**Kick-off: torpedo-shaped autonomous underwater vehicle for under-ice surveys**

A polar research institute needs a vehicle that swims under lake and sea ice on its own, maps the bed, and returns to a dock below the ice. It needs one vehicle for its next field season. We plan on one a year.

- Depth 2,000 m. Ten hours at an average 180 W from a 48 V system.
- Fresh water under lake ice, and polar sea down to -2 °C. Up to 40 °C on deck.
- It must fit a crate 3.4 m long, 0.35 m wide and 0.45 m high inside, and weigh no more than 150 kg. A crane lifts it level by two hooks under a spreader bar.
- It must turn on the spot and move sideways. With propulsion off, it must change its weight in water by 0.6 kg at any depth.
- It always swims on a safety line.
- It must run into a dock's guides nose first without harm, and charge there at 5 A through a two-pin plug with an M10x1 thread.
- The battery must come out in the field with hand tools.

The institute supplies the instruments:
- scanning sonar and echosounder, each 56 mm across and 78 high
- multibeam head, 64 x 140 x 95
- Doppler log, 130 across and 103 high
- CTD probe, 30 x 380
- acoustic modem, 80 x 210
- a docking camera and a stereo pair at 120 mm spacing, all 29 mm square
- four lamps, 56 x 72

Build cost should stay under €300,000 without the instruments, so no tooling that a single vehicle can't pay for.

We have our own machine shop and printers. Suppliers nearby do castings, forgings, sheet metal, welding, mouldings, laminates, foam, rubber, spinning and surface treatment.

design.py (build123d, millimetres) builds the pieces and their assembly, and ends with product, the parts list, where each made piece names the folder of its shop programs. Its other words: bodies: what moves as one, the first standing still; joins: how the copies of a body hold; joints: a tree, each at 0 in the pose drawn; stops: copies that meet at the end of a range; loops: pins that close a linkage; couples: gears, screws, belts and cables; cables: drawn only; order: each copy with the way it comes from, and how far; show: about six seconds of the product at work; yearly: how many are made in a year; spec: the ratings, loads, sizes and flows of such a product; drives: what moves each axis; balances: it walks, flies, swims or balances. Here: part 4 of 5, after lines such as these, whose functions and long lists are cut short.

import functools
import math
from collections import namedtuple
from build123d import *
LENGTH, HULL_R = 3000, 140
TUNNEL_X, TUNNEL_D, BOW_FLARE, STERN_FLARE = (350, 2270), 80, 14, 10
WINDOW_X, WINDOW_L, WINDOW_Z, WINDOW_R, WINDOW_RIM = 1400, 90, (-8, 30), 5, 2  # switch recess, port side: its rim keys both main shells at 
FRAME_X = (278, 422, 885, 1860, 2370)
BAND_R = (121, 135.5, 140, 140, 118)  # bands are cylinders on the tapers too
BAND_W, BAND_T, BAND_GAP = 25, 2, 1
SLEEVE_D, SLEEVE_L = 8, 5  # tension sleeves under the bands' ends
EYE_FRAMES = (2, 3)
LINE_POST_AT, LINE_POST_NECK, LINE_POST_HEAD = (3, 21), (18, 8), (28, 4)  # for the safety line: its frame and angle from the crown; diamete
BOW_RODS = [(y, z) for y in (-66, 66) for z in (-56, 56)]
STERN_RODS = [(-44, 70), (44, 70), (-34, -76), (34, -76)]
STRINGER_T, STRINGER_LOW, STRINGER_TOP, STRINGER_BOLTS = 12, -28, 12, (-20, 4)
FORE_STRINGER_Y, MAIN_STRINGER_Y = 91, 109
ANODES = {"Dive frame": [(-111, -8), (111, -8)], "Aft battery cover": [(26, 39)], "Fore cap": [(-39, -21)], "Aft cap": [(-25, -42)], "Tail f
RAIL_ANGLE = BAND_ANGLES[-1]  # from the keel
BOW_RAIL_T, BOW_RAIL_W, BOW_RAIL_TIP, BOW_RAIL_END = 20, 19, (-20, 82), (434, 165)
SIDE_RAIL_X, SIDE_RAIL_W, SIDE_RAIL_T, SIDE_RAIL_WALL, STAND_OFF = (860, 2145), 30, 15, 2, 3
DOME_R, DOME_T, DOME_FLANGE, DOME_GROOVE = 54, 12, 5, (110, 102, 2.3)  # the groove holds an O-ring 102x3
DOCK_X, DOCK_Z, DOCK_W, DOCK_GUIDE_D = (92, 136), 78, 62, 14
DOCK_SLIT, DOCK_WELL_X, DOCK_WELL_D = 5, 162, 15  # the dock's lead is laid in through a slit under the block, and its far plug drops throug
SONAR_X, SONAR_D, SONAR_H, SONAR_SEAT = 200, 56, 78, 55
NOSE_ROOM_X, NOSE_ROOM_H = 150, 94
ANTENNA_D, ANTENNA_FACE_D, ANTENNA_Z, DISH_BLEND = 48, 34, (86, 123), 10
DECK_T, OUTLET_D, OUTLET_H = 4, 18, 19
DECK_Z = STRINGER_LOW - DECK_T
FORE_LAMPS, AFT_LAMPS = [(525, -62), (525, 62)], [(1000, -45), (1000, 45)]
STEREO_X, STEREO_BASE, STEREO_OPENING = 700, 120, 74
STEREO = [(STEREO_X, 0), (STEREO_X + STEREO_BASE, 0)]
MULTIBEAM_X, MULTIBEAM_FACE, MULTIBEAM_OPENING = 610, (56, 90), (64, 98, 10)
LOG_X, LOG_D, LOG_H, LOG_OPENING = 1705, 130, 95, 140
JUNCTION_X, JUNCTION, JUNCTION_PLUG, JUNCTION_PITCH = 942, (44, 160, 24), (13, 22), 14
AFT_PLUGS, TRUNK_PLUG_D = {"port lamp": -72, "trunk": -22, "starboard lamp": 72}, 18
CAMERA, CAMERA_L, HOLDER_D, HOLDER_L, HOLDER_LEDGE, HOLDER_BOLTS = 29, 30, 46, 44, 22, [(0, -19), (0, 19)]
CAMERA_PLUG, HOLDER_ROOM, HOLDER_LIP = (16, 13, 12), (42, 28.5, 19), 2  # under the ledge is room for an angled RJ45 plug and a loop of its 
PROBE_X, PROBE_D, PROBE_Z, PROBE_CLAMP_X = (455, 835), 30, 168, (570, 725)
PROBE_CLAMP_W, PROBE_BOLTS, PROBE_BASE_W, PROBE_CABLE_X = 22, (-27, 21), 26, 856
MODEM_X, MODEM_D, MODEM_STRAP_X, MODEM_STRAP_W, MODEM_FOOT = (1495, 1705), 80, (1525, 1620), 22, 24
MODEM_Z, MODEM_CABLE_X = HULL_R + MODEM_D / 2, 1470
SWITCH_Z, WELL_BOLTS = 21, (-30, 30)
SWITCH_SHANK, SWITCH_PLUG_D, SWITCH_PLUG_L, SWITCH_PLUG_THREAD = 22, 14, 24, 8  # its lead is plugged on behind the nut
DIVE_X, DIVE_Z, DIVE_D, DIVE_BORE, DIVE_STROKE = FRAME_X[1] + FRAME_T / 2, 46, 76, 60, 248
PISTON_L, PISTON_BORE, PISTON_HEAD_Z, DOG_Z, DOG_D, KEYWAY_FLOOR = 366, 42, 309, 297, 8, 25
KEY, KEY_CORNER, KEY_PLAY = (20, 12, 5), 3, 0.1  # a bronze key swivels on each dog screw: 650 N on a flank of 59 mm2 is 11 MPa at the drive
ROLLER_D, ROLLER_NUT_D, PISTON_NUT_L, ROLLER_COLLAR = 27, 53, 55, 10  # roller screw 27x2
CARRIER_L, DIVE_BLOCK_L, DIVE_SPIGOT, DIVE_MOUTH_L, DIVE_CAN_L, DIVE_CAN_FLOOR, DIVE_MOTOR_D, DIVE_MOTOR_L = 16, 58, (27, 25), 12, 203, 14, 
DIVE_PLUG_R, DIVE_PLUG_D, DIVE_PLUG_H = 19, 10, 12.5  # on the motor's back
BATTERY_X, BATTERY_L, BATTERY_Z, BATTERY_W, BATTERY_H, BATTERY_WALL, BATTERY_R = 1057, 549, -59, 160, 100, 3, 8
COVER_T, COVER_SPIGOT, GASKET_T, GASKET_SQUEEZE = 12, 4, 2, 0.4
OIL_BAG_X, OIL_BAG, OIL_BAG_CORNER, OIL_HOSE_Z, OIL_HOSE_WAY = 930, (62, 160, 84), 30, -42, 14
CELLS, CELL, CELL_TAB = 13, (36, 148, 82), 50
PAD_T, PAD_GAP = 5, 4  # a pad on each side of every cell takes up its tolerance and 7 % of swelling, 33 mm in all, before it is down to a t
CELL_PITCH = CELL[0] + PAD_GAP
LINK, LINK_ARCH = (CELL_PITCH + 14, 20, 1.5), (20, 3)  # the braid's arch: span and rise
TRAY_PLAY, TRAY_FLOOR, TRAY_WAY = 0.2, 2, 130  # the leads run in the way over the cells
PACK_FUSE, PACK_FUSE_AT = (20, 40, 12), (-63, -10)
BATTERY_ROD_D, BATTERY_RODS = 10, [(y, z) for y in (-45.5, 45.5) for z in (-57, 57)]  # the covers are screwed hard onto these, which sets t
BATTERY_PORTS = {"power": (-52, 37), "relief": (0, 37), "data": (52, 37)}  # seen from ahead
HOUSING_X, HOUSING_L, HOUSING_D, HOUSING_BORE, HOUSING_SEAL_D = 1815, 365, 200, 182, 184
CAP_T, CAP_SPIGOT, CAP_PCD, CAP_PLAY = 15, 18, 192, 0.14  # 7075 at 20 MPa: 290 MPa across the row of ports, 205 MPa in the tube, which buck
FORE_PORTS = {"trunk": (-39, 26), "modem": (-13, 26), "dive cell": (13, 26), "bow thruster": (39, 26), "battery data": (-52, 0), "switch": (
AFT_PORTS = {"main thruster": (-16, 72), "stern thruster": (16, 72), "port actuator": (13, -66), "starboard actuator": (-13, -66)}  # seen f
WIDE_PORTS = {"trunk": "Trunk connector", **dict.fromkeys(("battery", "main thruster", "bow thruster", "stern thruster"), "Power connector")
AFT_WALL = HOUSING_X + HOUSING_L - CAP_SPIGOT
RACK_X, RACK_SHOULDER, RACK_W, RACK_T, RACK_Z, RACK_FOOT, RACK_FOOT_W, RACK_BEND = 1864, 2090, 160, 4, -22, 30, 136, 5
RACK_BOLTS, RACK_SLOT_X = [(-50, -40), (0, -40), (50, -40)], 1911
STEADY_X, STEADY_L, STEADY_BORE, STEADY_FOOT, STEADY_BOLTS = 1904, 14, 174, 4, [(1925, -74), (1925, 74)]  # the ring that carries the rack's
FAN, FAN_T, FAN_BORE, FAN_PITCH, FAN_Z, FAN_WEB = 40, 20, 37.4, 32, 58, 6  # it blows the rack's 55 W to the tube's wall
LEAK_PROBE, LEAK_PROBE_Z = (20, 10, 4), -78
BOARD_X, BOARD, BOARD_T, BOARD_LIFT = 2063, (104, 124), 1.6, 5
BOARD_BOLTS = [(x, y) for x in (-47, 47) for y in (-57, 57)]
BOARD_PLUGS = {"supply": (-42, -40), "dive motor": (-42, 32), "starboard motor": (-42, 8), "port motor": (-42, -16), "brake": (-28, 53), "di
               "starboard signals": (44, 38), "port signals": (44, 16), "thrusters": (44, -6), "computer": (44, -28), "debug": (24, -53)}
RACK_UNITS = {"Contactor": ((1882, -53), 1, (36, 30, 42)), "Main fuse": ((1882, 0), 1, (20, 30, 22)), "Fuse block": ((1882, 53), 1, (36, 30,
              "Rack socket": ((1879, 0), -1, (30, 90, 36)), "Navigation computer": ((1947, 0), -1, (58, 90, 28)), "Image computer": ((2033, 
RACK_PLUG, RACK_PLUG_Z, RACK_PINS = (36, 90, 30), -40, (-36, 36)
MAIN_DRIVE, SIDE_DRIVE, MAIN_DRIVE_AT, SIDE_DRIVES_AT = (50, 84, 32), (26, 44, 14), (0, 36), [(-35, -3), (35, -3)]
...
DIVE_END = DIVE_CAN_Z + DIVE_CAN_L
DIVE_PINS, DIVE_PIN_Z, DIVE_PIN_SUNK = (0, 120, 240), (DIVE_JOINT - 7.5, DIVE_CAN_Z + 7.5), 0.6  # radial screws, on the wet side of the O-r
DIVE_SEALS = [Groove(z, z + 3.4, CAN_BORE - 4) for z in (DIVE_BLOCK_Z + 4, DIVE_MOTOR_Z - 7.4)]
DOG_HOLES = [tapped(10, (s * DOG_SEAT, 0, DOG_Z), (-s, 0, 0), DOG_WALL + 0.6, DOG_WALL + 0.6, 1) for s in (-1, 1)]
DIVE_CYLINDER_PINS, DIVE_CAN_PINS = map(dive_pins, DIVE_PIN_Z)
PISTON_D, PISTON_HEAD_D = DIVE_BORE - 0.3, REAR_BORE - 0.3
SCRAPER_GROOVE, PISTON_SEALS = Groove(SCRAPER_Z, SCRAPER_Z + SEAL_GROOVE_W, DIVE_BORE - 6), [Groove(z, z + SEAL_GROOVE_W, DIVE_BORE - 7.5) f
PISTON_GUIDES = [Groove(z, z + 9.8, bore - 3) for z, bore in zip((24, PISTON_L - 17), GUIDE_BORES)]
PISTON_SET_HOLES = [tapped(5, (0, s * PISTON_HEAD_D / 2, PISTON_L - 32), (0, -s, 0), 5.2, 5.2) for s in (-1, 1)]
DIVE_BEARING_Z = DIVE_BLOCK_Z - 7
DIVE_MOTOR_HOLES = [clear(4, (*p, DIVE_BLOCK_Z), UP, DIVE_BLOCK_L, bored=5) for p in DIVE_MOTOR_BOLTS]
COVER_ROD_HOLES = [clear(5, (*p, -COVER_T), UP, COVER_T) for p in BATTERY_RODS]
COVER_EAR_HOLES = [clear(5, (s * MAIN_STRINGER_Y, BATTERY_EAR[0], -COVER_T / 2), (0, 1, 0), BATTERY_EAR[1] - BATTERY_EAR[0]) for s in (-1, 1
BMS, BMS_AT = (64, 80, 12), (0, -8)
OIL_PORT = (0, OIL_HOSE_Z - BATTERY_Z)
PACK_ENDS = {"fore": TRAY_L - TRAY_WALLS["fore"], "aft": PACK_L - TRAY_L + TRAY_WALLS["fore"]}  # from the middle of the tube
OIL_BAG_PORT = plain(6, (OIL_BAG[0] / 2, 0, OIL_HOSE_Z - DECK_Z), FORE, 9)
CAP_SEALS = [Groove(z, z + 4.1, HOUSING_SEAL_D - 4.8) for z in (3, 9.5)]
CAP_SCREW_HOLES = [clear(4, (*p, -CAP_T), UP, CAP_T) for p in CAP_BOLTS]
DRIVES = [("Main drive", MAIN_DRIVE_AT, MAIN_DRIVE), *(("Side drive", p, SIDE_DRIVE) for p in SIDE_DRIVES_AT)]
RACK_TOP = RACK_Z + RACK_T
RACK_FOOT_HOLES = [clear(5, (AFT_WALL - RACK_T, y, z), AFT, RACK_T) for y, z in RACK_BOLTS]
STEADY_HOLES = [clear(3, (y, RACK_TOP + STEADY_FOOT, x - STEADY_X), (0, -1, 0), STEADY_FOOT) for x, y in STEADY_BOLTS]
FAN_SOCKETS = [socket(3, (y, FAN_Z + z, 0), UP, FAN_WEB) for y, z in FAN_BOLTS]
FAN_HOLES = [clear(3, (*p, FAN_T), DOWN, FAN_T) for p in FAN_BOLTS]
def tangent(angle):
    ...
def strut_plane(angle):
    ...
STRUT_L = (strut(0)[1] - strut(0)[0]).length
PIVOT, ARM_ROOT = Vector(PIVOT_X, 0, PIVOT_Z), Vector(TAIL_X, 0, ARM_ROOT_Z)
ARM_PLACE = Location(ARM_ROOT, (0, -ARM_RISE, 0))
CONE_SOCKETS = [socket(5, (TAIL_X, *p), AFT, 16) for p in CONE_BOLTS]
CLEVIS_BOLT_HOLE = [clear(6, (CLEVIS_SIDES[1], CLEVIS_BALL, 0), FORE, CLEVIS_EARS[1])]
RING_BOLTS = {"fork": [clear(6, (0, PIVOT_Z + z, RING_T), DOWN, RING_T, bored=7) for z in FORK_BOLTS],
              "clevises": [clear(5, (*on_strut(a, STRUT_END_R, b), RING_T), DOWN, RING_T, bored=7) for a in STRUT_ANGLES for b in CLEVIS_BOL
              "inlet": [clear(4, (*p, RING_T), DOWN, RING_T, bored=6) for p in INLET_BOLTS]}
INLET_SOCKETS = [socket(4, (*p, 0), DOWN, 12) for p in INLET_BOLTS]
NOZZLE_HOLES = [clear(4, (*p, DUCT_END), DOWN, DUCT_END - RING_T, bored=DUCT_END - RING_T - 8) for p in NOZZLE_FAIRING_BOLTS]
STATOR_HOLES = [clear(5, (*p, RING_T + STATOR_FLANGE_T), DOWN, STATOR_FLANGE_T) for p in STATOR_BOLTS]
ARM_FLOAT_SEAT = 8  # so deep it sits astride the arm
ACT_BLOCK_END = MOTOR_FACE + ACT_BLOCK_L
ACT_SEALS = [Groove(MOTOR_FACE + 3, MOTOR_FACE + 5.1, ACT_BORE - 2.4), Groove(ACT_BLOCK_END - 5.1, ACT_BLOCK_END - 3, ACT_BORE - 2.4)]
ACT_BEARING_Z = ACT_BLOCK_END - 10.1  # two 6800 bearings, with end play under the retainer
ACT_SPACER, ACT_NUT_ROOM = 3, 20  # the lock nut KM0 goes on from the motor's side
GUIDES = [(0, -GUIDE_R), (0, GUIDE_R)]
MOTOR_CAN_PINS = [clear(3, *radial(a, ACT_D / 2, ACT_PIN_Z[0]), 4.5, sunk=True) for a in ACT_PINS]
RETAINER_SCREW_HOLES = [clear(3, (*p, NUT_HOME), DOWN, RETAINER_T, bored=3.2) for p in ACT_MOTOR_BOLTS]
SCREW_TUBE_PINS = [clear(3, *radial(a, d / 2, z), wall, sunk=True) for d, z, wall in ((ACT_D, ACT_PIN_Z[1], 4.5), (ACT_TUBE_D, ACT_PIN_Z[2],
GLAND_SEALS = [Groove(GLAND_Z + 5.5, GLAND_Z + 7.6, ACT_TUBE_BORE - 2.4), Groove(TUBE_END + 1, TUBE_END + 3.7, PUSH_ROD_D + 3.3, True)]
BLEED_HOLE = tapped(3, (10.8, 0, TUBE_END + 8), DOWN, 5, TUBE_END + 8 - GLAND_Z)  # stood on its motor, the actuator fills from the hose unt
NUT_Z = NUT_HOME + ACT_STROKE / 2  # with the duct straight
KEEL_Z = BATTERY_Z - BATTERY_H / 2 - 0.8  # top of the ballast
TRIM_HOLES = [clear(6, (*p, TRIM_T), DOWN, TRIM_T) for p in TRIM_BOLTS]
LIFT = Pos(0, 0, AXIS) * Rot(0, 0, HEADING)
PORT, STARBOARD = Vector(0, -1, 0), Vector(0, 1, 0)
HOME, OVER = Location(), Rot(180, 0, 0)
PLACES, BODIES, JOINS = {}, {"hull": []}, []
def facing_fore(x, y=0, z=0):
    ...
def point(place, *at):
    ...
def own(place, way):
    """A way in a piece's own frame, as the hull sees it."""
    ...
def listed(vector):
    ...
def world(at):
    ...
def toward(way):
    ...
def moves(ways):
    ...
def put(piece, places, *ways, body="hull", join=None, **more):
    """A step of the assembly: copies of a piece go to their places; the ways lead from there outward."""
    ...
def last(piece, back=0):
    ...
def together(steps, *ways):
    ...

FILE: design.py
def unit(place, parts, *ways):
    """The fixed and the moving part of a bought unit, each with its body, in one step."""
    return together([step for piece, body in parts for step in put(piece, place, body=body)], *ways)


def bearing(size, place, way, fixed, turning):
    return unit(place, [(f"Bearing {size} outer ring", fixed), (f"Bearing {size} inner ring", turning)], way)


def screws(piece, place, holes, travel=0, then=None, body="hull"):
    """A screw in each of a piece's clearance holes; those that point the same way go in in one step."""
    steps, rows = [], {}
    for h in holes:
        seat = place * Plane(h.at + h.along * (h.bore[1] if h.bore else 0), z_dir=-h.along).location
        rows.setdefault(tuple(listed(own(seat, UP))), []).append(seat)
    deep = max(h.bore[1] if h.bore else 0 for h in holes)
    for way, seats in rows.items():
        out = Vector(way) * (travel or int(piece.split("x")[-1]) + deep + 15)
        steps += put(piece, seats, *([out, then] if then else [out]), body=body)
    return steps


def inserts(host, place, sockets, deep=0, body="hull", lengths=INSERT_L):
    """Melts an insert into each socket of the plastic piece that was put last."""
    steps = []
    for m, long in lengths.items():
        holes = sunk([h for h in sockets if h.d == m + 1], deep)
        steps += screws(f"Insert M{m}x{long}", place, holes, 60, body=body) if holes else []
    JOINS.extend([name, last(host), "press"] for step in steps for name in step["put"])
    return steps


def group(name, steps, *ways):
    """Built on the bench, then brought in as one."""
    return [{"group": name, "steps": steps}, {"put": ["@" + name], **moves(ways)}]


def seals(piece, place, grooves, way, body="hull"):
    return [step for g in grooves for step in put(piece, place * Pos(0, 0, (g.start + g.end) / 2), way, body=body)]


def bolted_unit(piece, place, size, screw):
    holes = [clear(3, (*p, UNIT_BASE), DOWN, UNIT_BASE) for p in unit_bolts((0, 0), size)]
    return put(piece, place, own(place, UP) * 120) + screws(screw, place, holes, 120)


def anodes(piece, place, z, way, travel=30, body="hull"):
    """They stand on the face z of a piece, and point along its own way."""
    return put("Anode", [place * Plane((*p, z), z_dir=way).location for p in ANODES[piece]], own(place, way) * travel, body=body)


def sunk(holes, deep):
    return [h._replace(at=h.at + h.along * deep) for h in holes]


def float_places(piece, x, turn=0):
    long = FLOAT_PLACES[piece][0]
    return [place * Rot(0, 0, turn) for place in [station(x), facing_fore(x + long)][:1 + (piece in PAIRED)]]


def copies(piece, shape):
    return [LIFT * place * shape for place in PLACES[piece]]


FRAMES = ("Bow frame", "Dive frame", "Mid frame", "Housing frame", "Tail frame")
BANDS = [("Upper bow band", "Lower bow band"), ("Upper dive band", "Lower dive band"), ("Upper main band", "Lower main band"), ("Upper housing band", "Lower main band"), ("Tail band", "Tail band")]
FRAME_AT = [station(x) for x in FRAME_X]
LINE_POST_PLACE = Rot(-LINE_POST_AT[1], 0, 0) * Pos(FRAME_X[LINE_POST_AT[0]], 0, BAND_R[LINE_POST_AT[0]])
DIVE = station(DIVE_X, 0, DIVE_Z)
FORE_CAP, AFT_CAP = station(HOUSING_X), facing_fore(HOUSING_X + HOUSING_L)
COVER_AT = station(BATTERY_COVER_X[0], 0, BATTERY_Z), facing_fore(BATTERY_COVER_X[1], 0, BATTERY_Z)
DUCT = station(RING_X)
SIDES = dict(zip(("port", "starboard"), STRUT_ANGLES))
BATTERY_MIDDLE = BATTERY_X + BATTERY_L / 2
CELL_X = [BATTERY_MIDDLE - PACK_ENDS["fore"] + PAD_GAP + CELL[0] / 2 + k * CELL_PITCH for k in range(CELLS)]
CELL_Z = BATTERY_Z - BATTERY_H / 2 + BATTERY_WALL + TRAY_PLAY + TRAY_FLOOR
NOSE_FLOOR, STEREO_FLOORS = facing_fore(NOSE_HOUSING_FLOOR), [Pos(*p, DECK_Z) * OVER * Location((0, 0, STEREO_FLOOR), (0, 0, 90)) for p in STEREO]
NIPPLE_L = 10


def camera_steps(name, floor):
    """The connector is in already. Its lead gets its RJ45 plug in front of the housing, passes through the holder to the camera, and is coiled under it."""
    out = own(floor, UP)
    return group(name, put("Camera holder", floor) + inserts("Camera holder", floor, HOLDER_SET_HOLE, 0.5) + put("Camera", floor * Pos(0, 0, HOLDER_LEDGE), out * 60)
                 + put("Set screw M4x8", floor * Location((CAMERA / 2 + 8, 0, HOLDER_SET_HOLE[0].at.Z), (0, 90, 0)), own(floor, AFT) * 20), out * 120) + screws("Cap screw M3x16", floor, HOLDER_HOLES, 120)


def nose_steps():
    tip, dock = station(0), station(DOCK_X[0], 0, DOCK_Z)
    eye = put("Nose housing", tip) + put("Bulkhead connector", station(NOSE_ROOM_X), AFT * 30) + camera_steps("docking camera", NOSE_FLOOR)
    eye += put("O-ring 102x3", station(DOME_SEAT + DOME_GROOVE[2] / 2), FORE * 20) + put("Dome", tip, FORE * 30) + put("Dome gasket", station(DOME_R - 1.1), FORE * 70) + put("Dome ring", tip, FORE * 90)
    upper = put("Upper nose", HOME) + inserts("Upper nose", HOME, UPPER_NOSE_SOCKETS) + put("Scanning sonar", Pos(SONAR_X, 0, SONAR_SEAT) * OVER, UP * 100) + screws("Cap screw M4x16", HOME, sonar_holes(1), 80)
    upper += group("dock", put("Dock block", dock) + put("Dock plug", dock, FORE * 30), UP * 80) + screws("Countersunk screw M3x30", dock, DOCK_HOLES, 100)
    upper += put("Sonar bracket", HOME, UP * 70) + screws("Cap screw M3x16", HOME, BRACKET_HOLES[:2]) + screws("Cap screw M3x30", HOME, BRACKET_HOLES[2:])
    return (put("Lower nose", HOME) + inserts("Lower nose", HOME, LOWER_NOSE_SOCKETS) + put("Echosounder", Pos(SONAR_X, 0, -SONAR_SEAT), DOWN * 100) + screws("Cap screw M4x16", HOME, sonar_holes(-1), 80)
            + [step for piece in ("Nose float", "Temple float") for step in put(piece, float_places(piece, FLOAT_PLACES[piece][1][0]), UP * 130, join=("glue", "Lower nose-1"))]
            + group("nose camera", eye, UP * 90) + group("upper nose", upper, UP * 90) + screws("Cap screw M5x25", HOME, NOSE_CLAMP_HOLES))


def side_thruster_steps(k, body, holes_up):
    place = Plane((TUNNEL_X[k], 0, 0), x_dir=AFT, z_dir=PORT if holes_up else STARBOARD).location
    return unit(place, [("Side thruster", "hull"), ("Side propeller", body)], (DOWN if holes_up else UP) * 70)


def bow_tunnel_steps():
    steps = (put("Lower tunnel", OVER) + side_thruster_steps(0, "bow propeller", False) + screws("Cap screw M3x12", OVER, BOW_THRUSTER_HOLES) + put("Upper tunnel", HOME, UP * 70)
             + put("Antenna", Pos(TUNNEL_X[0], 0, ANTENNA_Z[0]), UP * 70, join=("glue", "Upper tunnel-1")))
    for x in FLOAT_PLACES["Tunnel float"][1]:
        for turn, half in ((0, "Upper tunnel-1"), (180, "Lower tunnel-1")):
            steps += put("Tunnel float", float_places("Tunnel float", x, turn), AFT * 140, join=("glue", half))
    return steps


def stern_tunnel_steps():
    at = Pos(TUNNEL_X[1], 0, 0)
    half = lambda place: put("Stern tunnel half", place) + inserts("Stern tunnel half", place, LINER_SOCKETS)
    return (half(at) + side_thruster_steps(1, "stern propeller", True) + screws("Cap screw M3x12", at, STERN_THRUSTER_HOLES) + group("lower stern tunnel", half(at * OVER), DOWN * 70)
            + screws("Cap screw M4x16", at, LINER_HOLES, 80) + screws("Cap screw M4x16", at * OVER, LINER_HOLES, 80))


def dive_cell_steps():
    at = lambda z: DIVE * Pos(0, 0, z)
    piston = at(DIVE_STROKE / 2)
    rings = put("Piston", piston, body="piston") + seals("Piston seal", piston, PISTON_SEALS[::-1], FORE * 30, "piston") + seals("Scraper ring", piston, [SCRAPER_GROOVE], FORE * 30, "piston")
    for piece, g in zip(("Fore guide strip", "Aft guide strip"), PISTON_GUIDES):
        rings += put(piece, piston * Pos(0, 0, g.start + 0.05), body="piston", in_place="wound")
    spindle = together(put("Roller screw", DIVE, body="dive screw") + put("Roller nut", piston * Pos(0, 0, PISTON_L - PISTON_NUT_L), body="piston"))
    spindle += unit(at(THRUST_Z), [("Thrust bearing race", "hull"), ("Thrust bearing rollers", "dive screw")], AFT * 100) + put("Bearing carrier", DIVE, AFT * 90)
    spindle += bearing(6804, at(DIVE_BEARING_Z), AFT * 80, "hull", "dive screw") + put("Lock nut KM4", at(DIVE_BLOCK_Z), AFT * 70, body="dive screw") + group("piston", rings, FORE * 320)
    spindle += screws("Thread lock set screw M5x6", piston, sunk(PISTON_SET_HOLES, (PISTON_HEAD_D - ROLLER_NUT_D) / 2 - 4), body="piston")
    for side in (-1, 1):
        spindle += put("Piston key", DIVE * Plane((side * (KEYWAY_FLOOR + KEY_PLAY / 2), 0, DOG_Z), x_dir=UP, z_dir=(side, 0, 0)).location, STARBOARD * side * 20)
    can = put("Dive can", DIVE) + put("Angled connector", at(DIVE_END), AFT * 30)  # its lead is plugged to the motor before the can slides on
    motor = put("Dive block", DIVE) + seals("O-ring 61x2.5", DIVE, DIVE_SEALS[:1], FORE * 20) + seals("O-ring 61x2.5", DIVE, DIVE_SEALS[1:], AFT * 20)
    motor += unit(at(DIVE_MOTOR_Z) * OVER, [("Dive motor", "hull"), ("Dive motor shaft", "dive screw")], AFT * 40) + screws("Thread lock screw M4x60", DIVE, DIVE_MOTOR_HOLES)
    return (put("Dive cylinder", DIVE) + group("dive spindle", spindle, AFT * 580) + screws("Dog screw", DIVE, DOG_HOLES, 30)
            + group("dive motor", motor, AFT * 80) + screws("Countersunk screw M5x12", DIVE, sunk(DIVE_CYLINDER_PINS, DIVE_PIN_SUNK))
            + group("dive can", can, AFT * 200) + screws("Countersunk screw M5x12", DIVE, sunk(DIVE_CAN_PINS, DIVE_PIN_SUNK)))


def stereo_steps(k):
    base = Pos(*STEREO[k], DECK_Z) * OVER
    at = lambda z: base * Pos(0, 0, z)
    steps = put("Stereo housing", base) + put("Angled connector", base * OVER, UP * 30) + camera_steps(f"stereo camera {k + 1}", STEREO_FLOORS[k])
    steps += put("O-ring 51x2", at(STEREO_L - WINDOW_GROOVE[2] / 2), DOWN * 20) + put("Window", at(STEREO_L), DOWN * 20) + put("Window gasket", at(WINDOW_LIP - 1.1), DOWN * 20) + put("Window ring", base, DOWN * 40)
    return group(f"stereo eye {k + 1}", steps, DOWN * 130)


def deck_steps(name):
    deck, under = Pos(0, 0, DECK_Z), lambda places: [Pos(*p, DECK_Z) for p in places]
    steps = put(name, deck)
    if name == "Fore deck":
        steps += put("Flasher", under(FORE_LAMPS), DOWN * 40) + put("Multibeam sonar", under([(MULTIBEAM_X, 0)]), DOWN * 100) + stereo_steps(0) + stereo_steps(1)
    elif name == "Lamp deck":
        bag = Pos(OIL_BAG_X, 0, DECK_Z)
        steps += put("Battery compensator", bag, DOWN * 40) + screws("Countersunk screw M4x12", deck, OIL_BAG_HOLES) + put("Nipple", bag * station(*OIL_BAG_PORT.at), AFT * 30)
        steps += put("Flasher", under(AFT_LAMPS), DOWN * 40) + bolted_unit("Junction box", Pos(JUNCTION_X, 0, STRINGER_LOW), JUNCTION, "Cap screw M3x8")
    else:
        steps += put("Velocity log", under([(LOG_X, 0)]), DOWN * 40)
    return group(name.lower(), steps + screws("Cap screw M4x12", deck, deck_sensor_holes(name), 60), DOWN * 190) + screws("Countersunk screw M4x12", deck, deck_screw_holes(name), 140)


def battery_steps():
    pad = lambda x, way: put("Cell pad", (station if way == AFT else facing_fore)(x + way.X * CELL[0] / 2, 0, CELL_Z + CELL[2] / 2), way * 20, join=("glue", last("Cell")))
    pack = put("Cell", Pos(CELL_X[0], 0, CELL_Z)) + pad(CELL_X[0], FORE) + pad(CELL_X[0], AFT)
    for k, x in enumerate(CELL_X[1:]):
        pack += put("Cell", Pos(x, 0, CELL_Z), AFT * 20) + pad(x, AFT)
        pack += put("Cell link", Pos(x - CELL_PITCH / 2, CELL_TAB * (-1) ** k, CELL_Z + CELL[2] + 2), UP * 20, join=("solder", last("Cell")))
        JOINS.append([last("Cell link"), last("Cell", 1), "solder"])
    pack += put("Fore cell tray", facing_fore(BATTERY_MIDDLE, 0, BATTERY_Z), FORE * 290) + put("Aft cell tray", station(BATTERY_MIDDLE, 0, BATTERY_Z), AFT * 290)
    steps = put("Battery tube", station(BATTERY_X, 0, BATTERY_Z)) + group("cell pack", pack, AFT * 580)
    for end, cover in zip(("Fore", "Aft"), COVER_AT):
        out, port = own(cover, DOWN), lambda at: cover * Pos(*at, -COVER_T) * OVER
        lid = put(f"{end} battery cover", cover) + put("Battery gasket", cover * Pos(0, 0, -GASKET_SQUEEZE / 2), -out * 20)
        if end == "Fore":
            lid += put("Nipple", port(OIL_PORT), out * 30)
            lid += put("Battery rod", [cover * Pos(*p) for p in BATTERY_RODS], -out * 20) + screws("Thread lock screw M5x25", cover, COVER_ROD_HOLES, 80)
        else:
            lid += [step for piece, at in zip(("Power connector", "Relief valve", "Bulkhead connector"), BATTERY_PORTS.values()) for step in put(piece, port(at), out * 50)]
            lid += bolted_unit("Battery management", cover * Location((*BMS_AT, COVER_SPIGOT), (0, 0, 90)), BMS, "Cap screw M3x10")
            lid += bolted_unit("Pack fuse", cover * Pos(*PACK_FUSE_AT, COVER_SPIGOT), PACK_FUSE, "Cap screw M3x10") + anodes("Aft battery cover", cover, -COVER_T, DOWN, 60)
        steps += group(f"{end.lower()} battery lid", lid, out * (580 if end == "Fore" else 40))
    steps += screws("Thread lock screw M5x25", COVER_AT[1], COVER_ROD_HOLES, 80)
    return group("battery", steps, DOWN * 180) + [step for cover in COVER_AT for step in screws("Cap screw M5x25", cover, COVER_EAR_HOLES, 130)]


def cap_steps(piece, place, ports):
    steps = put(piece, place) + seals("O-ring 179x3", place, CAP_SEALS, own(place, UP) * 30) + anodes(piece, place, -CAP_T, DOWN)
    for name in sorted(ports, key=lambda name: name not in WIDE_PORTS):
        fitting = WIDE_PORTS.get(name, "Port plug" if name == "vacuum" else "Bulkhead connector")
        steps += put(fitting, place * Pos(*ports[name], -CAP_T) * OVER, own(place, DOWN) * 50)
    return steps

def housing_steps():
    on_cap = lambda cap, at: cap * Location((*at, CAP_SPIGOT), (0, 0, 90))
    board, steady, fan = Pos(BOARD_X, 0, RACK_TOP + BOARD_LIFT), station(STEADY_X), facing_fore(STEADY_X, 0, FAN_Z)
    fore = cap_steps("Fore cap", FORE_CAP, FORE_PORTS) + bolted_unit("Rack plug", on_cap(FORE_CAP, (0, RACK_PLUG_Z)), RACK_PLUG, "Cap screw M3x8")
    aft = cap_steps("Aft cap", AFT_CAP, AFT_PORTS) + put("Leak probe", facing_fore(AFT_WALL, 0, LEAK_PROBE_Z), FORE * 20, join=("glue", "Aft cap-1"))
    for piece, at, size in DRIVES:
        aft += bolted_unit(piece, on_cap(AFT_CAP, at), size, "Cap screw M3x8")
    aft += put("Rack", HOME, FORE * 50) + screws("Thread lock screw M5x12", HOME, RACK_FOOT_HOLES, 320)
    ring_steps = put("Rack ring", steady) + inserts("Rack ring", steady, FAN_SOCKETS)
    aft += group("rack ring", ring_steps, FORE * 80) + screws("Cap screw M3x8", steady, STEADY_HOLES, 130)
    for piece, (at, side, size) in RACK_UNITS.items():
        place = Pos(*at, RACK_TOP) if side > 0 else Pos(*at, RACK_Z) * OVER
        aft += bolted_unit(piece, place, size, "Cap screw M3x6")
    aft += put("Fan", fan, FORE * 50) + screws("Cap screw M3x25", fan, FAN_HOLES)
    aft += put("Board spacer", [Pos(BOARD_X + x, y, RACK_TOP) for x, y in BOARD_BOLTS], UP * 130) + put("System board", board, UP * 130)
    aft += screws("Cap screw M3x10", board, [clear(3, (*p, BOARD_T), DOWN, BOARD_T) for p in BOARD_BOLTS], 130)
    steps = put("Housing tube", FORE_CAP) + group("fore cap", fore, FORE * 80) + screws("Cap screw M4x25", FORE_CAP, CAP_SCREW_HOLES)
    steps += group("computer rack", aft, AFT * 340) + screws("Cap screw M4x25", AFT_CAP, CAP_SCREW_HOLES)
    return group("main housing", steps, AFT * 140) + screws("Cap screw M5x16", FRAME_AT[3], FRAME_BOLTS[3]["housing"], 70)


def actuator_steps(side):
    angle, case, rod, screw = SIDES[side], f"{side} actuator", f"{side} rod", f"{side} screw"
    base = strut_plane(angle).location
    at, aft, across = lambda z: base * Pos(0, 0, z), own(base, UP), tangent(angle)
    spindle = put("Lead screw", base, body=screw) + bearing(6800, at(ACT_BEARING_Z + 5), -aft * 50, case, screw) + bearing(6800, at(ACT_BEARING_Z), -aft * 50, case, screw)
    steps = put("Bearing block", base, body=case) + seals("O-ring 31.5x1.5", base, ACT_SEALS[:1], -aft * 20, case) + seals("O-ring 31.5x1.5", base, ACT_SEALS[1:], aft * 20, case)
    steps += group(f"{side} spindle", spindle, aft * 50) + put("Retainer", base, aft * 160, body=case)
    steps += put("Shaft spacer", at(ACT_BEARING_Z - ACT_SPACER), -aft * 40, body=screw) + put("Lock nut KM0", at(ACT_BEARING_Z - ACT_SPACER) * OVER, -aft * 40, body=screw)
    steps += unit(at(MOTOR_FACE), [("Tail motor", case), ("Tail motor shaft", screw)], -aft * 30) + screws("Thread lock screw M3x45", base, RETAINER_SCREW_HOLES, 200, body=case)
    steps += put("Guide rod", [base * Pos(*p, ACT_BLOCK_END) for p in GUIDES], aft * 160, body=case, join=("glue", last("Retainer"))) + put("Lead nut", at(NUT_Z), aft * 100, body=rod) + put("Push rod", base, aft * 90, body=rod)
    steps += put("Screw tube", base, aft * 300, body=case) + screws("Countersunk screw M3x8", base, SCREW_TUBE_PINS[:2], body=case)
    gland = put("Gland", base, body=case) + seals("O-ring 25.5x1.5", base, GLAND_SEALS[:1], -aft * 20, case) + seals("O-ring 14x2", base, GLAND_SEALS[1:], aft * 20, case)
    gland += screws("Bleed screw M3x4", base, [BLEED_HOLE], body=case)
    steps += group(f"{side} gland", gland, aft * 130) + screws("Countersunk screw M3x6", base, SCREW_TUBE_PINS[2:], body=case)
    can = put("Motor can", base, body=case) + put("Nipple", [base * Pos(0, s * ACT_PORT_R, CAN_FACE) * OVER for s in (-1, 1)], -aft * 40, body=case)
    steps += group(f"{side} can", can, -aft * 120) + screws("Countersunk screw M3x8", base, MOTOR_CAN_PINS, body=case)
    for name, end, foot, inward, eye, holder in (("fore", base, (TAIL_X, *on_strut(angle, STRUT_ROOT_R)), AFT, case, "hull"), ("aft", at(STRUT_L) * OVER, (RING_X, *on_strut(angle, STRUT_END_R)), FORE, rod, "duct")):
        out, clevis = own(end, DOWN), Plane(foot, x_dir=across, z_dir=across.cross(inward)).location
        steps += group(f"{side} {name} rod end", unit(end, [("Rod end", eye), ("Rod end ball", holder)]) + put("Thin nut M6", end * Pos(0, 0, ROD_END_SEAT - 3), -out * 30, body=eye), out * 30)
        steps += put("Clevis", clevis, -inward * 30, body=holder) + screws("Thread lock screw M6x25", clevis, CLEVIS_BOLT_HOLE, body=holder)
    return group(case, steps, aft * 400)


def cardan_pins(ways):
    return [Plane(PIVOT + way * CROSS / 2, z_dir=way).location for way in ways]


def bush_steps(ways, fork, out, body):
    return [step for way in ways for step in put("Flanged bush", Plane(PIVOT + way * FORK_GAP / 2, z_dir=-way).location, -way * 12, out * 50, body=body, join=("press", fork))]


def tail_steps():
    frame, bolts, along_arm = FRAME_AT[4], FRAME_BOLTS[4], own(ARM_PLACE, AFT)
    arm = put("Retaining arm", ARM_PLACE) + bush_steps((PORT, STARBOARD), "Retaining arm-1", AFT, "hull") + put("Cardan cross", Pos(PIVOT), AFT * 50, body="cross")
    arm += [step for pin in cardan_pins((PORT, STARBOARD)) for step in put("Shoulder screw", pin, own(pin, UP) * 30, body="cross")]
    arm += group("duct fork", put("Duct fork", Plane(PIVOT, x_dir=AFT, z_dir=PORT).location, body="duct") + bush_steps((UP, DOWN), "Duct fork-1", FORE, "duct"), AFT * 50)
    arm += [step for pin in cardan_pins((UP, DOWN)) for step in put("Shoulder screw", pin, own(pin, UP) * 30, body="cross")]
    steps = group("tail frame", put(FRAMES[4], frame) + put("Tail compensator", station(TAIL_X), AFT * 20) + screws("Cap screw M4x25", frame, bolts["compensator"])
                  + anodes("Tail frame", frame, -FACE, DOWN), AFT * 30)
    steps += screws("Cap screw M6x25", frame, bolts["rods"], 160)
    core = put("Tail float", station(0), FORE * 350, join=("glue", "Tail cone-1"), turn={"at": world((0, 0, 0)), "axis": toward(AFT), "angle": 60})  # the cone's bosses pass through its slots
    steps += group("tail cone", put("Tail cone", HOME) + inserts("Tail cone", HOME, CONE_SOCKETS) + core, AFT * 130) + screws("Cap screw M5x30", frame, bolts["cone"], 60)
    steps += group("retaining arm", arm, along_arm * 400) + screws("Thread lock screw M8x25", frame, bolts["arm"], 60)
    steps += actuator_steps("port") + actuator_steps("starboard") + screws("Thread lock screw M5x25", frame, bolts["clevises"], 60)
    inlet = put("Duct inlet", DUCT, body="duct") + inserts("Duct inlet", DUCT, INLET_SOCKETS, body="duct")
    inlet += put("Inlet float", [station(RING_X - INLET_CORE_L) * Rot(0, 0, angle) for angle in SECTORS], AFT * 60, body="duct", join=("glue", "Duct inlet-1"))
    inlet += group("thruster ring", put("Thruster ring", DUCT, body="duct") + anodes("Thruster ring", DUCT, 0, DOWN, body="duct"), AFT * 30) + screws("Thread lock screw M4x20", DUCT, RING_BOLTS["inlet"], body="duct")
    steps += group("duct inlet", inlet, AFT * 110) + screws("Thread lock screw M6x20", DUCT, RING_BOLTS["fork"], body="duct") + screws("Thread lock screw M5x16", DUCT, RING_BOLTS["clevises"], body="duct")
    steps += unit(DUCT, [("Ring thruster stator", "duct"), ("Ring thruster rotor", "main rotor")], AFT * 40) + screws("Thread lock screw M5x16", DUCT, STATOR_HOLES, 80, body="duct")
    nozzle = put("Duct nozzle", DUCT, body="duct") + put("Nozzle float", DUCT, FORE * 60, body="duct", join=("glue", "Duct nozzle-1"))
    steps += group("duct nozzle", nozzle, AFT * 70) + screws("Thread lock screw M4x16", DUCT, NOZZLE_HOLES, body="duct")
    for name, (x, d, _) in ARM_FLOATS.items():
        steps += put(name, ARM_PLACE * station((x - TAIL_X) / along_arm.X, 0, ARM_H / 2 + d / 2 - ARM_FLOAT_SEAT), UP * 120, join=("glue", "Retaining arm-1"))
    return steps


def frame_steps():
    bolts = lambda k, name, travel=0: screws("Cap screw M6x25", FRAME_AT[k], FRAME_BOLTS[k][name], travel)
    steps = put(FRAMES[0], FRAME_AT[0]) + put("Bow rod", [station(bay(0)[0], *p) for p in BOW_RODS], AFT * 20) + bolts(0, "rods")
    steps += group("nose", nose_steps(), FORE * 30) + screws("Cap screw M5x30", FRAME_AT[0], FRAME_BOLTS[0]["nose"], 170) + group("bow tunnel", bow_tunnel_steps(), AFT * 150)
    fore = put(FRAMES[1], FRAME_AT[1]) + anodes("Dive frame", FRAME_AT[1], FACE, UP) + group("dive cell", dive_cell_steps(), AFT * 20) + screws("Cap screw M4x25", FRAME_AT[1], FRAME_BOLTS[1]["dive cell"])
    fore += put("Fore stringer", [Pos(0, s * FORE_STRINGER_Y, 0) for s in (-1, 1)], DOWN * 180) + bolts(1, "stringers")
    steps += group("fore bay", fore, AFT * 30) + bolts(1, "rods", 960)
    main = put(FRAMES[2], FRAME_AT[2]) + put("Main stringer", [Pos(0, s * MAIN_STRINGER_Y, 0) for s in (-1, 1)], AFT * 20) + bolts(2, "main stringers")
    steps += group("main bay", main, AFT * 500) + bolts(2, "fore stringers", 1020)
    return steps + put(FRAMES[3], FRAME_AT[3], AFT * 20) + screws("Cap screw M6x16", FRAME_AT[3], FRAME_BOLTS[3]["stringers"])


def float_steps(shell_name, k, way, *pieces):
    """Bonds into the shell between frames k and k + 1 those floats of each kind that lie there; under the bow's taper a float is bonded to its neighbour."""
    hosts = {"Bow float": "Bay float-1", "Sonar float": "Stereo float-1", "Chin float": "Sonar float-1"}
    return [step for piece in pieces for x in FLOAT_PLACES[piece][1] if FRAME_X[k] < x < FRAME_X[k + 1]
            for step in put(piece, float_places(piece, x, 180 * (piece == "Arch float" and way == UP)), way * 180, join=("glue", hosts.get(piece, shell_name + "-1")))]


def aft_shell_steps(name, place):
    steps = put("Aft shell", place)
    steps += put("Stern float", place * station(0), own(place, DOWN) * 140, join=("glue", last("Aft shell")))
    return group(f"{name} aft shell", steps, own(place, UP) * 160)


def clamp_steps(clamp, grip, held, x, z, way):
    """A clamp gets its rubber strip, and comes down on what it holds."""
    steps = put(clamp, station(x)) + put(grip, station(x, 0, z), DOWN * 100, join=("glue", last(clamp)))
    JOINS.append([last(held), last(grip), "clamp"])
    return group(last(clamp).lower(), steps, way)


def shell_steps():
    well = Pos(WINDOW_X, 0, 0)
    switch = put("Switch well", well) + put("Magnetic switch", well * Plane(SWITCH_HOLE.at, z_dir=PORT).location, PORT * 40)
    switch += put("Thin nut M10x1", well * Plane((0, WELL_Y, SWITCH_Z), x_dir=AFT, z_dir=STARBOARD).location, STARBOARD * 20)
    steps = group("switch", switch, PORT * 40) + screws("Cap screw M4x12", well, WELL_HOLES, 50)
    steps += put("Switch plug", well * Plane((0, SWITCH_PLUG_Y, SWITCH_Z), z_dir=STARBOARD).location, STARBOARD * 30, UP * 140)
    fore = put("Fore shell", OVER) + float_steps("Fore shell", 1, UP, "Stereo float", "Sonar float", "Chin float")
    main = put("Main shell", OVER) + float_steps("Main shell", 2, UP, "Cradle float", "Lamp float", "Keel float", "Log float", "Arch float")
    for k, heavy in enumerate(KEEL):
        main += put("Ballast bar" if heavy else "Keel filler", station(BATTERY_MIDDLE + (k - len(KEEL) / 2) * BALLAST[2], 0, KEEL_Z - BALLAST[1] / 2), UP * 180)
    steps += group("fore shell", fore, DOWN * 160) + group("main shell", main, DOWN * 160) + aft_shell_steps("lower", OVER)
    fore = put("Fore cover", HOME) + inserts("Fore cover", HOME, PROBE_SOCKETS, 0.9, lengths=COVER_INSERT_L)
    fore += put("Probe base", station(PROBE_CLAMP_X[0] - PROBE_CLAMP_W / 2), UP * 20, join=("glue", "Fore cover-1")) + put("CTD probe", station(PROBE_X[0], 0, PROBE_Z), UP * 30)
    for x in PROBE_CLAMP_X:
        fore += clamp_steps("Probe clamp", "Probe grip", "CTD probe", x, PROBE_Z, UP * 70) + screws("Cap screw M3x40", station(x), PROBE_CLAMP_HOLES)
    fore += put("Grommet", Pos(PROBE_CABLE_X, 0, HULL_R), UP * 20) + float_steps("Fore cover", 1, DOWN, "Bay float", "Bow float")
    main = put("Main cover", HOME) + inserts("Main cover", HOME, MODEM_SOCKETS, lengths=COVER_INSERT_L) + put("Acoustic modem", station(MODEM_X[0], 0, MODEM_Z), UP * 20)
    for x in MODEM_STRAP_X:
        main += clamp_steps("Modem strap", "Modem grip", "Acoustic modem", x, MODEM_Z, UP * 130) + screws("Cap screw M3x8", station(x), STRAP_HOLES, 100)
    main += put("Grommet", Pos(MODEM_CABLE_X, 0, HULL_R), UP * 20) + float_steps("Main cover", 2, DOWN, "Box float", "Cell float", "Crown float", "Way float", "Top float", "Cap float", "Arch float")
    return steps + group("fore cover", fore, UP * 170) + group("main cover", main, UP * 170) + aft_shell_steps("upper", HOME)


def band_steps(k):
    steps, r = [], math.sqrt(seat_r(k) ** 2 - (BAND_GAP / 2 + SLEEVE_L) ** 2) - SLEEVE_D / 2
    for lower in (0, 1):
        place = FRAME_AT[k] * Rot(0, 0, 180 * lower)
        out, side = own(place, (0, 1, 0)), own(place, (1, 0, 0))
        sleeve = lambda s, lift=0: place * Location((s * r, BAND_GAP / 2 + lift, 0), (-90, 0, 0))
        half = put(BANDS[k][lower], place)
        band = last(BANDS[k][lower])
        half += put("Plain sleeve", sleeve(1), -out * 20, join=("weld", band)) + put("Tapped sleeve", sleeve(-1), -out * 20, join=("weld", band))
        half += put("Cap screw M3x10", sleeve(1, SLEEVE_L), out * 10.2, -side * 20, AFT * 30)
        steps += group(f"band {k + 1} {'below' if lower else 'above'}", half, out * 160)
    for lower in (0, 1):
        steps += screws("Countersunk screw M3x10", FRAME_AT[k] * Rot(0, 0, 180 * lower), [h for h in band_holes(k, lower) if h.sink], 90)
    return steps


def rail_steps():
    steps = put("Eye bolt", [Pos(FRAME_X[k], 0, BAND_R[k]) for k in EYE_FRAMES], UP * 110)
    steps += put("Line post", LINE_POST_PLACE, own(LINE_POST_PLACE, UP) * 60) + screws("Thread lock screw M8x25", LINE_POST_PLACE, LINE_POST_HOLE)
    for turn in (Rot(RAIL_ANGLE - 90, 0, 0), Rot(270 - RAIL_ANGLE, 0, 0)):
        out, bow = own(turn, (0, 1, 0)), turn * Pos(0, 0, -BOW_RAIL_T / 2)
        steps += put("Bow rail", bow, out * 100)
        for piece, lift in (("Washer M6", 0), ("Button screw M6x25", RAIL_WASHER)):
            steps += put(piece, [turn * Location((x, r + RAIL_GRIP + lift, 0), (-90, 0, 0)) for x, r in zip(FRAME_X[:2], BAND_R)], out * 70)
        steps += put("Stand-off", [turn * Location((x, HULL_R, 0), (-90, 0, 0)) for x in FRAME_X[2:4]], out * 40) + put("Side rail", turn, out * 40) + screws("Cap screw M6x16", turn, SIDE_RAIL_HOLES)
        for x, way, face in zip(SIDE_RAIL_X, (FORE, AFT), (facing_fore, station)):
            steps += put("Rail plug", turn * face(x, SIDE_RAIL_R + SIDE_RAIL_T / 2), way * 20, out * 40, join=("press", last("Side rail")))
    return steps


ORDER = frame_steps() + [step for x in FLOAT_PLACES["Saddle float"][1] for step in put("Saddle float", station(x), DOWN * 200, join=("glue", "Dive cylinder-1"))]
ORDER += [step for piece in ("Upper frame float", "Lower frame float") for step in put(piece, float_places(piece, *FLOAT_PLACES[piece][1]), AFT * 50, join=("glue", "Mid frame-1"))]
ORDER += [step for name in DECKS for step in deck_steps(name)] + battery_steps() + housing_steps()
ORDER += put("Sleeve float", station(0), AFT * 360, join=("glue", "Housing tube-1")) + put("Stern rod", [station(STERN_ROD_X, *p) for p in STERN_RODS], AFT * 60)
ORDER += tail_steps() + group("stern tunnel", stern_tunnel_steps(), PORT * 290)
for k in range(TRIM_COUNT):
    ORDER += put("Trim weight", station(DIVE_X + k * TRIM_T), DOWN * 110)
ORDER += screws("Cap screw M6x25", station(DIVE_X + (TRIM_COUNT - 1) * TRIM_T), TRIM_HOLES, 36, DOWN * 60)
ORDER += shell_steps() + [step for k in range(len(FRAME_X)) for step in band_steps(k)] + rail_steps()


# ======================================================================== cables
def cable(d, *corners, finish="black rubber"):
    """A cable through the corners, bent there to a little over three diameters; a body's name holds for the corners after it."""
    body, stops = "hull", []
    for corner in corners:
        if isinstance(corner, str):
            body = corner
        else:
            stops.append((body, Vector(corner)))
    ways = [(b - a).normalized() for (_, a), (_, b) in zip(stops, stops[1:])]
    through = [(*stops[0], ways[0])]
    for (body, at), come, go in zip(stops[1:], ways, ways[1:]):
        back = max(3.2 * d * math.tan(math.radians(come.get_angle(go)) / 2), d)
        through += [(body, at - come * back, come), (body, at + go * back, go)]
    return {"d": d, "finish": finish, "through": [[body, world(at), toward(way)] for body, at, way in through + [(*stops[-1], ways[-1])]]}


def cores(count, d, apart, *corners, finishes=("black rubber",) * 3):
    """Single cores side by side."""
    return [cable(d, *(Vector(p) + Vector(apart) * (k - (count - 1) / 2) for p in corners), finish=finishes[k]) for k in range(count)]


def winding(radii, heights, angles, flat=1):
    """Points and ways along a coil about z, from the first of each pair to the second; flat makes it an oval."""
    def at(t):
        r, z, angle = (a + t * (b - a) for a, b in (radii, heights, angles))
        return Vector(r * math.cos(math.radians(angle)), flat * r * math.sin(math.radians(angle)), z)
    count = math.ceil((angles[1] - angles[0]) / 45)
    return [(at(k / count), at(k / count + 0.001) - at(k / count - 0.001)) for k in range(count + 1)]


def service_loop(d, place, *stops, body="hull"):
    """A lead through points and ways in a piece's own frame."""
    return {"d": d, "finish": "black rubber", "through": [[body, world(point(place, *at)), toward(own(place, way).normalized())] for at, way in stops]}


PLUG_L, RED = 32, "red plastic"
POLES = (RED, "black rubber")
BOX_FORE, BOX_AFT = (JUNCTION_X + s * (JUNCTION[0] / 2 + JUNCTION_PLUG[1]) for s in (-1, 1))
LANES = {"switch": (-32, -2), "trunk": (-22, -1.5), "modem": (-10, -2), "dive cell": (4, -1), "bow thruster": (21, 0)}  # in the channel over the battery


def fore_port(name, lead=12):
    return [point(FORE_CAP, *FORE_PORTS[name], -CAP_T - PLUG_L - far) for far in (lead, 0)]


def aft_port(name):
    return point(AFT_CAP, *AFT_PORTS[name], -CAP_T - PLUG_L)


def to_box(name, x):
    """Over the deck from the station x to the cable's plug."""
    return [(at, PLUG_Y[name], OUTLET_Z) for at in (x, BOX_FORE)]


def under_bow_tunnel(name, x, y):
    return [(x, y, -66), (385, y, -66), (433, y, OUTLET_Z), *to_box(name, 465)]


def over_battery(name, x):
    return [(x, *LANES[name]), (1712, *LANES[name]), *fore_port(name)]

def wet_cables():
    r, dive_plug = OUTLET_D / 2, DIVE_X + DIVE_END + 14
    cables = [cable(5, (NOSE_ROOM_X + PLUG_L, 0, 0), (222, 0, 0), *under_bow_tunnel("camera", 256, -31)),
              cable(4, (DOCK_X[0] + 12, 0, DOCK_Z), (DOCK_WELL_X, 0, DOCK_Z), (DOCK_WELL_X, 0, 22), (232, 0, 22), *under_bow_tunnel("dock", 272, -24)),
              cable(5, (SONAR_X + r, 0, 41), (240, 0, 41), *under_bow_tunnel("sonar", 276, 31)),
              cable(5, (SONAR_X + r, 0, -41), (234, 0, -41), *under_bow_tunnel("echosounder", 266, 24)),
              cable(3, (TUNNEL_X[0], 0, ANTENNA_Z[0]), (TUNNEL_X[0], 0, 63), (402, -31, 63), (402, -31, -6), (460, -49, OUTLET_Z), (545, -49, OUTLET_Z), *to_box("antenna", 580)),
              cable(5, (PROBE_X[1], 0, PROBE_Z), (PROBE_CABLE_X, 0, PROBE_Z), (PROBE_CABLE_X, 0, 118), (PROBE_CABLE_X, PLUG_Y["probe"], 80), *to_box("probe", PROBE_CABLE_X)),
              cable(6, (MULTIBEAM_X + r, 0, OUTLET_Z), (640, 0, OUTLET_Z), *to_box("multibeam", 680)),
              cable(5, (STEREO_X + r, 0, OUTLET_Z), (730, 0, OUTLET_Z), *to_box("stereo 1", 770)), cable(5, *to_box("stereo 2", STEREO[1][0] + r)),
              *(cable(5, (x + r, y, OUTLET_Z), (560, y, OUTLET_Z), *to_box(f"{side} lamp", 600)) for side, (x, y) in zip(SIDES, FORE_LAMPS)),
              *(cable(4, (x + r, y, OUTLET_Z), (1024, y, OUTLET_Z), *((at, AFT_PLUGS[f"{side} lamp"], OUTLET_Z) for at in (1024, BOX_AFT))) for side, (x, y) in zip(SIDES, AFT_LAMPS)),
              cable(10, *((x, AFT_PLUGS["trunk"], OUTLET_Z) for x in (BOX_AFT, 997)), *over_battery("trunk", 1030)),
              cable(5, *((x, 0, OIL_HOSE_Z) for x in (OIL_BAG_X + OIL_BAG[0] / 2 + NIPPLE_L, BATTERY_COVER_X[0] - COVER_T - NIPPLE_L)), finish="clear"),
              cable(8, (TUNNEL_X[0] + NOZZLE_D / 2, 0, 0), (416, 0, 0), (448, 6, OUTLET_Z), (500, 21, OUTLET_Z), (848, 21, OUTLET_Z), *over_battery("bow thruster", 882)),
              cable(6, (dive_plug, 0, DIVE_Z - r), *over_battery("dive cell", dive_plug)),
              cable(5, (MODEM_X[0] - 8, 0, MODEM_Z - 14), (MODEM_CABLE_X, 0, MODEM_Z - 14), (MODEM_CABLE_X, 0, 118), (MODEM_CABLE_X, LANES["modem"][0], 60), *over_battery("modem", MODEM_CABLE_X)),
              cable(4, (WINDOW_X, SWITCH_PLUG_Y + SWITCH_PLUG_L, SWITCH_Z), (WINDOW_X, LANES["switch"][0], SWITCH_Z), *over_battery("switch", WINDOW_X + 30)),
              cable(6, (LOG_X + r, 0, OUTLET_Z), (1724, 0, OUTLET_Z), *fore_port("log")),
              *(cable(d, *(point(COVER_AT[1], *BATTERY_PORTS[end], -COVER_T - PLUG_L - far) for far in (0, 52)), *fore_port(name, 16)) for d, end, name in ((12, "power", "battery"), (6, "data", "battery data"))),
              cable(8, (TUNNEL_X[1] + NOZZLE_D / 2, 0, 0), (2345, 0, 0), (2342, -16, 72), aft_port("stern thruster")),
              cable(10, aft_port("main thruster"), (2290, 16, 72), (2340, 21, 68), point(ARM_PLACE, 25, 20, -4), point(ARM_PLACE, 310, 20, -4), (2745, 42, 72), "duct", (2800, 32, 90), (2826, *THRUSTER_GLAND), (RING_X, *THRUSTER_GLAND))]
    for side, angle in SIDES.items():
        nipple = lambda s, far=0: point(strut_plane(angle).location, 0, s * ACT_PORT_R, CAN_FACE - NIPPLE_L - far)
        on = lambda x, r: (x, *on_strut(angle, r))
        start = aft_port(f"{side} actuator")
        cables += [cable(4, start, (2350, start.Y, start.Z), on(2350, STRUT_WAY_R[1]), on(TAIL_X + 20, STRUT_WAY_R[1]), f"{side} actuator", nipple(1, 10), nipple(1)),
                   cable(5, on(TAIL_X, COMPENSATOR_PORT_R), on(2338, COMPENSATOR_PORT_R), on(2338, STRUT_WAY_R[0]), on(TAIL_X + 22, STRUT_WAY_R[0]), f"{side} actuator", nipple(-1, 8), nipple(-1), finish="clear")]
    return cables


def wall(piece, way):
    """Station of the fore (-1) or aft (1) wall of a unit on the rack."""
    (x, _), _, size = RACK_UNITS[piece]
    return x + way * size[0] / 2


def housing_leads():
    fore = lambda name, x, y: [point(FORE_CAP, *FORE_PORTS[name], 12 - CAP_T), (x, *FORE_PORTS[name]), (x, y, RACK_Z)]
    aft = lambda name, x: [point(AFT_CAP, *AFT_PORTS[name], z) for z in (AFT_WALL + CAP_SPIGOT - x, 12 - CAP_T)]
    plug = lambda name, high: [(BOARD_X + BOARD_PLUGS[name][0], BOARD_PLUGS[name][1], z) for z in (high, RACK_TOP + BOARD_LIFT + BOARD_T + 7)]
    jack, relay, fuses, computer = wall("Rack socket", 1), wall("Contactor", 1), wall("Fuse block", 1), wall("Navigation computer", -1)
    up_slot = lambda y, low, high, x=RACK_SLOT_X: [(jack, y, low), (x, y, low), (x, y, high)]
    main_drive, side_drive, beside_each = AFT_WALL - MAIN_DRIVE[2], AFT_WALL - SIDE_DRIVE[2], (0, 4.2, 0)
    # fore cap to the rack plug
    leads = [*(cable(d, *fore(name, x, max(FORE_PORTS[name][0], -43))) for d, name, x in ((3, "modem", 1857), (5, "trunk", 1857), (4, "dive cell", 1857), (2, "battery data", 1845), (2, "switch", 1845), (3, "log", 1845))),
             *cores(2, 6, (0, 6.4, 0), *fore("battery", 1852, 38), finishes=POLES), *cores(3, 4, beside_each, *fore("bow thruster", 1858, 28))]
    # 48 V
    leads += [cable(6, *up_slot(0, -46, -7, 1913.5), (wall("Main fuse", 1), 0, -7), finish=RED), cable(6, (1882, -15, -5), (1882, -38, -5), finish=RED), cable(3, (1882, 15, -5), (1882, 38, -5), finish=RED),
              cable(5, (relay, -57, 16), (1915, -57, 16), (1960, -57, 48), (2085, -57, 48), (2110, -33, 48), (main_drive, -33, 48), finish=RED),
              cable(5, *up_slot(34, -42, 46), (1950, 57, 48), (2085, 57, 48), (2110, 33, 48), (main_drive, 33, 48)),
              cable(5, (relay, -63, 4), (1912, -63, 4), (1950, -76, 4), (2136, -76, 4), (2136, -76, -36), (2136, -58, -36), finish=RED),
              cable(5, (jack, 30, -54), (1904, 30, -54), (1925, 30, -66), (2120, 30, -66), (2120, 30, -44)), cable(2, *up_slot(-43, -30, -5, 1907), (relay, -43, -5))]
    # 16 V to the side drives, and the three thrusters' phases
    for s in (-1, 1):
        leads += cores(2, 4, (4.2, 0, 0), (2145, s * 58, -37), (2145, s * 73, -37), (2151.6, s * 73, -3), (2151.6, s * 57, -3), finishes=POLES)
    leads += cores(3, 4, beside_each, (main_drive, 16, 46), (2117, 16, 46), *aft("main thruster", 2117)) + cores(3, 4, beside_each, (side_drive, -35, -3), (2120, -35, -3), *aft("stern thruster", 2120))
    leads += cores(3, 4, beside_each, *up_slot(20, -36, 28, 1908), (1946, 55, 28), (2090, 55, 28), (2128, 35, -3), (side_drive, 35, -3))
    # 24 V through the fuse block, and 12 V
    leads += [cable(4, (2136, 58, -36), (2136, 74, -36), (2136, 74, 4), (1950, 74, 4), (1912, 63, 4), (fuses, 63, 4)), cable(4, *up_slot(43, -33, -6, 1913), (fuses, 43, -6)),
              cable(3, (1875, 53, 12), (1875, 53, 30), (1875, -50, 30), (2005, -50, 30), *plug("supply", 30)), cable(2, (fuses, 50, 6), (1920, 50, 6), (1936, 34.6, 6)),
              cable(2, (2097, -10, -44), (2097, -10, -66), (2070, -10, -66), (2070, -10, -58)), cable(2, (1990, 0, -58), (1990, 0, -66), (1960, 0, -66), (1960, 0, -50)),
              *cores(2, 1.4, (0, 1.6, 0), (computer, -7, -28), (1910, -7, -28), (1910, -7, 26), (1894, -7, 26), (1894, -7, FAN_Z - FAN / 2), finishes=POLES)]
    # signals, and the dive cell's and the tail's leads
    leads += [cable(4, (jack, -18, -40), (computer, -18, -40)), cable(4, (jack, -20, -54), (wall("Image computer", -1), -20, -54)), cable(2, (1921, -12, 0), (1911, -12, 0), (1911, -12, -28), (computer, -12, -28)),
              cable(2, (computer, -40, -42), (1911, -40, -42), (1911, -40, 10), (1945, -50, 10), (2080, -50, 10), *plug("computer", 10)),
              *(cable(d, *up_slot(y, -30, high, 1908), *plug(name, high)) for d, name, y, high in ((3, "dive motor", -25, 60), (2, "brake", -29, 64), (2, "dive encoder", -33, 68))),
              cable(2, *plug("thrusters", 20)[::-1], (main_drive, -6, 20)), *(cable(2, *plug("thrusters", 6)[::-1], (2136, s * 18, 4), (side_drive, s * 18, 4)) for s in (-1, 1)),
              cable(2, (AFT_WALL - LEAK_PROBE[2], 0, LEAK_PROBE_Z), (2106, 0, LEAK_PROBE_Z), (2106, 56, -62), (2106, 79, -28), (2106, 79, 20), *plug("leak", 20))]
    for s, side in zip((-1, 1), SIDES):
        for d, name, x, high, pin in ((3, f"{side} motor", 2095, 16, -1.3), (2, f"{side} signals", 2100, 12, 1.6)):
            leads.append(cable(d, *(p + UP * pin for p in aft(f"{side} actuator", 2140)[::-1]), (x, s * 52, -56), (x, s * 70.2, -42), (x, s * 70.2, high), *plug(name, high)))
    return leads


def battery_leads():
    bms, top, level = BATTERY_COVER_X[1] - COVER_SPIGOT - BMS[2] / 2, BATTERY_Z + BMS_AT[1] + BMS[0] / 2, CELL_Z + CELL[2]
    down, fuse = lambda y, z: [(bms, y, z), (bms, y, top)], point(COVER_AT[1], *PACK_FUSE_AT, COVER_SPIGOT + PACK_FUSE[2] - 5)
    port = lambda name, x: [(x, -BATTERY_PORTS[name][0], BATTERY_Z + BATTERY_PORTS[name][1]), point(COVER_AT[1], *BATTERY_PORTS[name], 0)]
    leads = [cable(5.5, (CELL_X[0], -CELL_TAB + 6, level + 4.7), (CELL_X[0], -4, level + 4.7), *down(-4, level + 4.7)),
             cable(5.5, (CELL_X[-1], CELL_TAB + 9, level + 4.7), (fuse.X, fuse.Y - 2, level + 4.7), fuse + (0, 7, PACK_FUSE[1] / 2), finish=RED),
             cable(5.5, *((fuse.X, y, fuse.Z + 15) for y in (fuse.Y - PACK_FUSE[0] / 2, BMS[1] / 2)), finish=RED),
             *cores(2, 4.5, (0, 7, 0), (bms - 4, 35, top), *port("power", bms - 6), finishes=POLES), cable(3, (bms, -34, top), *port("data", bms))]
    for k, x in enumerate(CELL_X[1:]):  # a tap on each link
        side = (-1) ** k
        lane = side * (k + (3 if side > 0 else 8))
        leads.append(cable(1.2, (x, side * (CELL_TAB - LINK[1] / 2), level + 2.8), (x, lane, level + 2.8), *down(lane, level + 2.8), finish="white plastic"))
    return leads + [cable(1.2, (CELL_X[k], y, level + 0.6), *down(y, level + 0.6), finish="white plastic") for k, y in ((6, 0.5), (11, 16))]  # thermistors


def camera_lead(floor, start):
    """190 mm, so that the camera is plugged in outside its housing."""
    bend, half = 8, HOLDER_ROOM[1] / 2 - 1.75
    low, high, side, reach = bend - 1, HOLDER_LEDGE - 7, bend / math.sqrt(2), bend * (1 + math.sqrt(2))
    stops = [*(((0, 0, z), UP) for z in sorted({start, low - bend})), ((side, -side, low), (1, -1, 0)), ((2 * side, -bend, low), AFT), *winding((reach, reach), (low, high), (0, 450), half / reach)]
    x = -CAMERA_PLUG[0] / 2
    return service_loop(2.5, floor, *stops, ((x, half, high), FORE), ((x - bend, half - bend, high), PORT), ((x, half - 2 * bend, high), AFT))


def dive_lead():
    """260 mm, so that the motor is plugged in with its can drawn off."""
    bend, start, high = 11.2, DIVE_END - 11, DIVE_MOTOR_Z + DIVE_MOTOR_L + DIVE_PLUG_H - 2
    low, reach = start - bend, bend * (1 + math.sqrt(2))
    stops = [((0, 0, start), DOWN), ((bend, 0, low), AFT), ((2 * bend, bend, low), STARBOARD), *winding((reach, reach), (low, high), (45, 405))]
    return service_loop(3.5, DIVE, *stops, *winding((reach, DIVE_PLUG_R), (high, high), (405, 525))[1:])


def tail_lead(side):
    """170 mm, round the motor's encoder, for the same."""
    bend, r, start = 6.5, ACT_BORE / 2 - 2.5, CAN_FLOOR - 2
    stops = [((0, ACT_PORT_R, start), UP), *winding((r, r), (start + bend, MOTOR_FACE - 72.4), (120, 750))]
    return service_loop(2, strut_plane(SIDES[side]).location, *stops, body=f"{side} actuator")
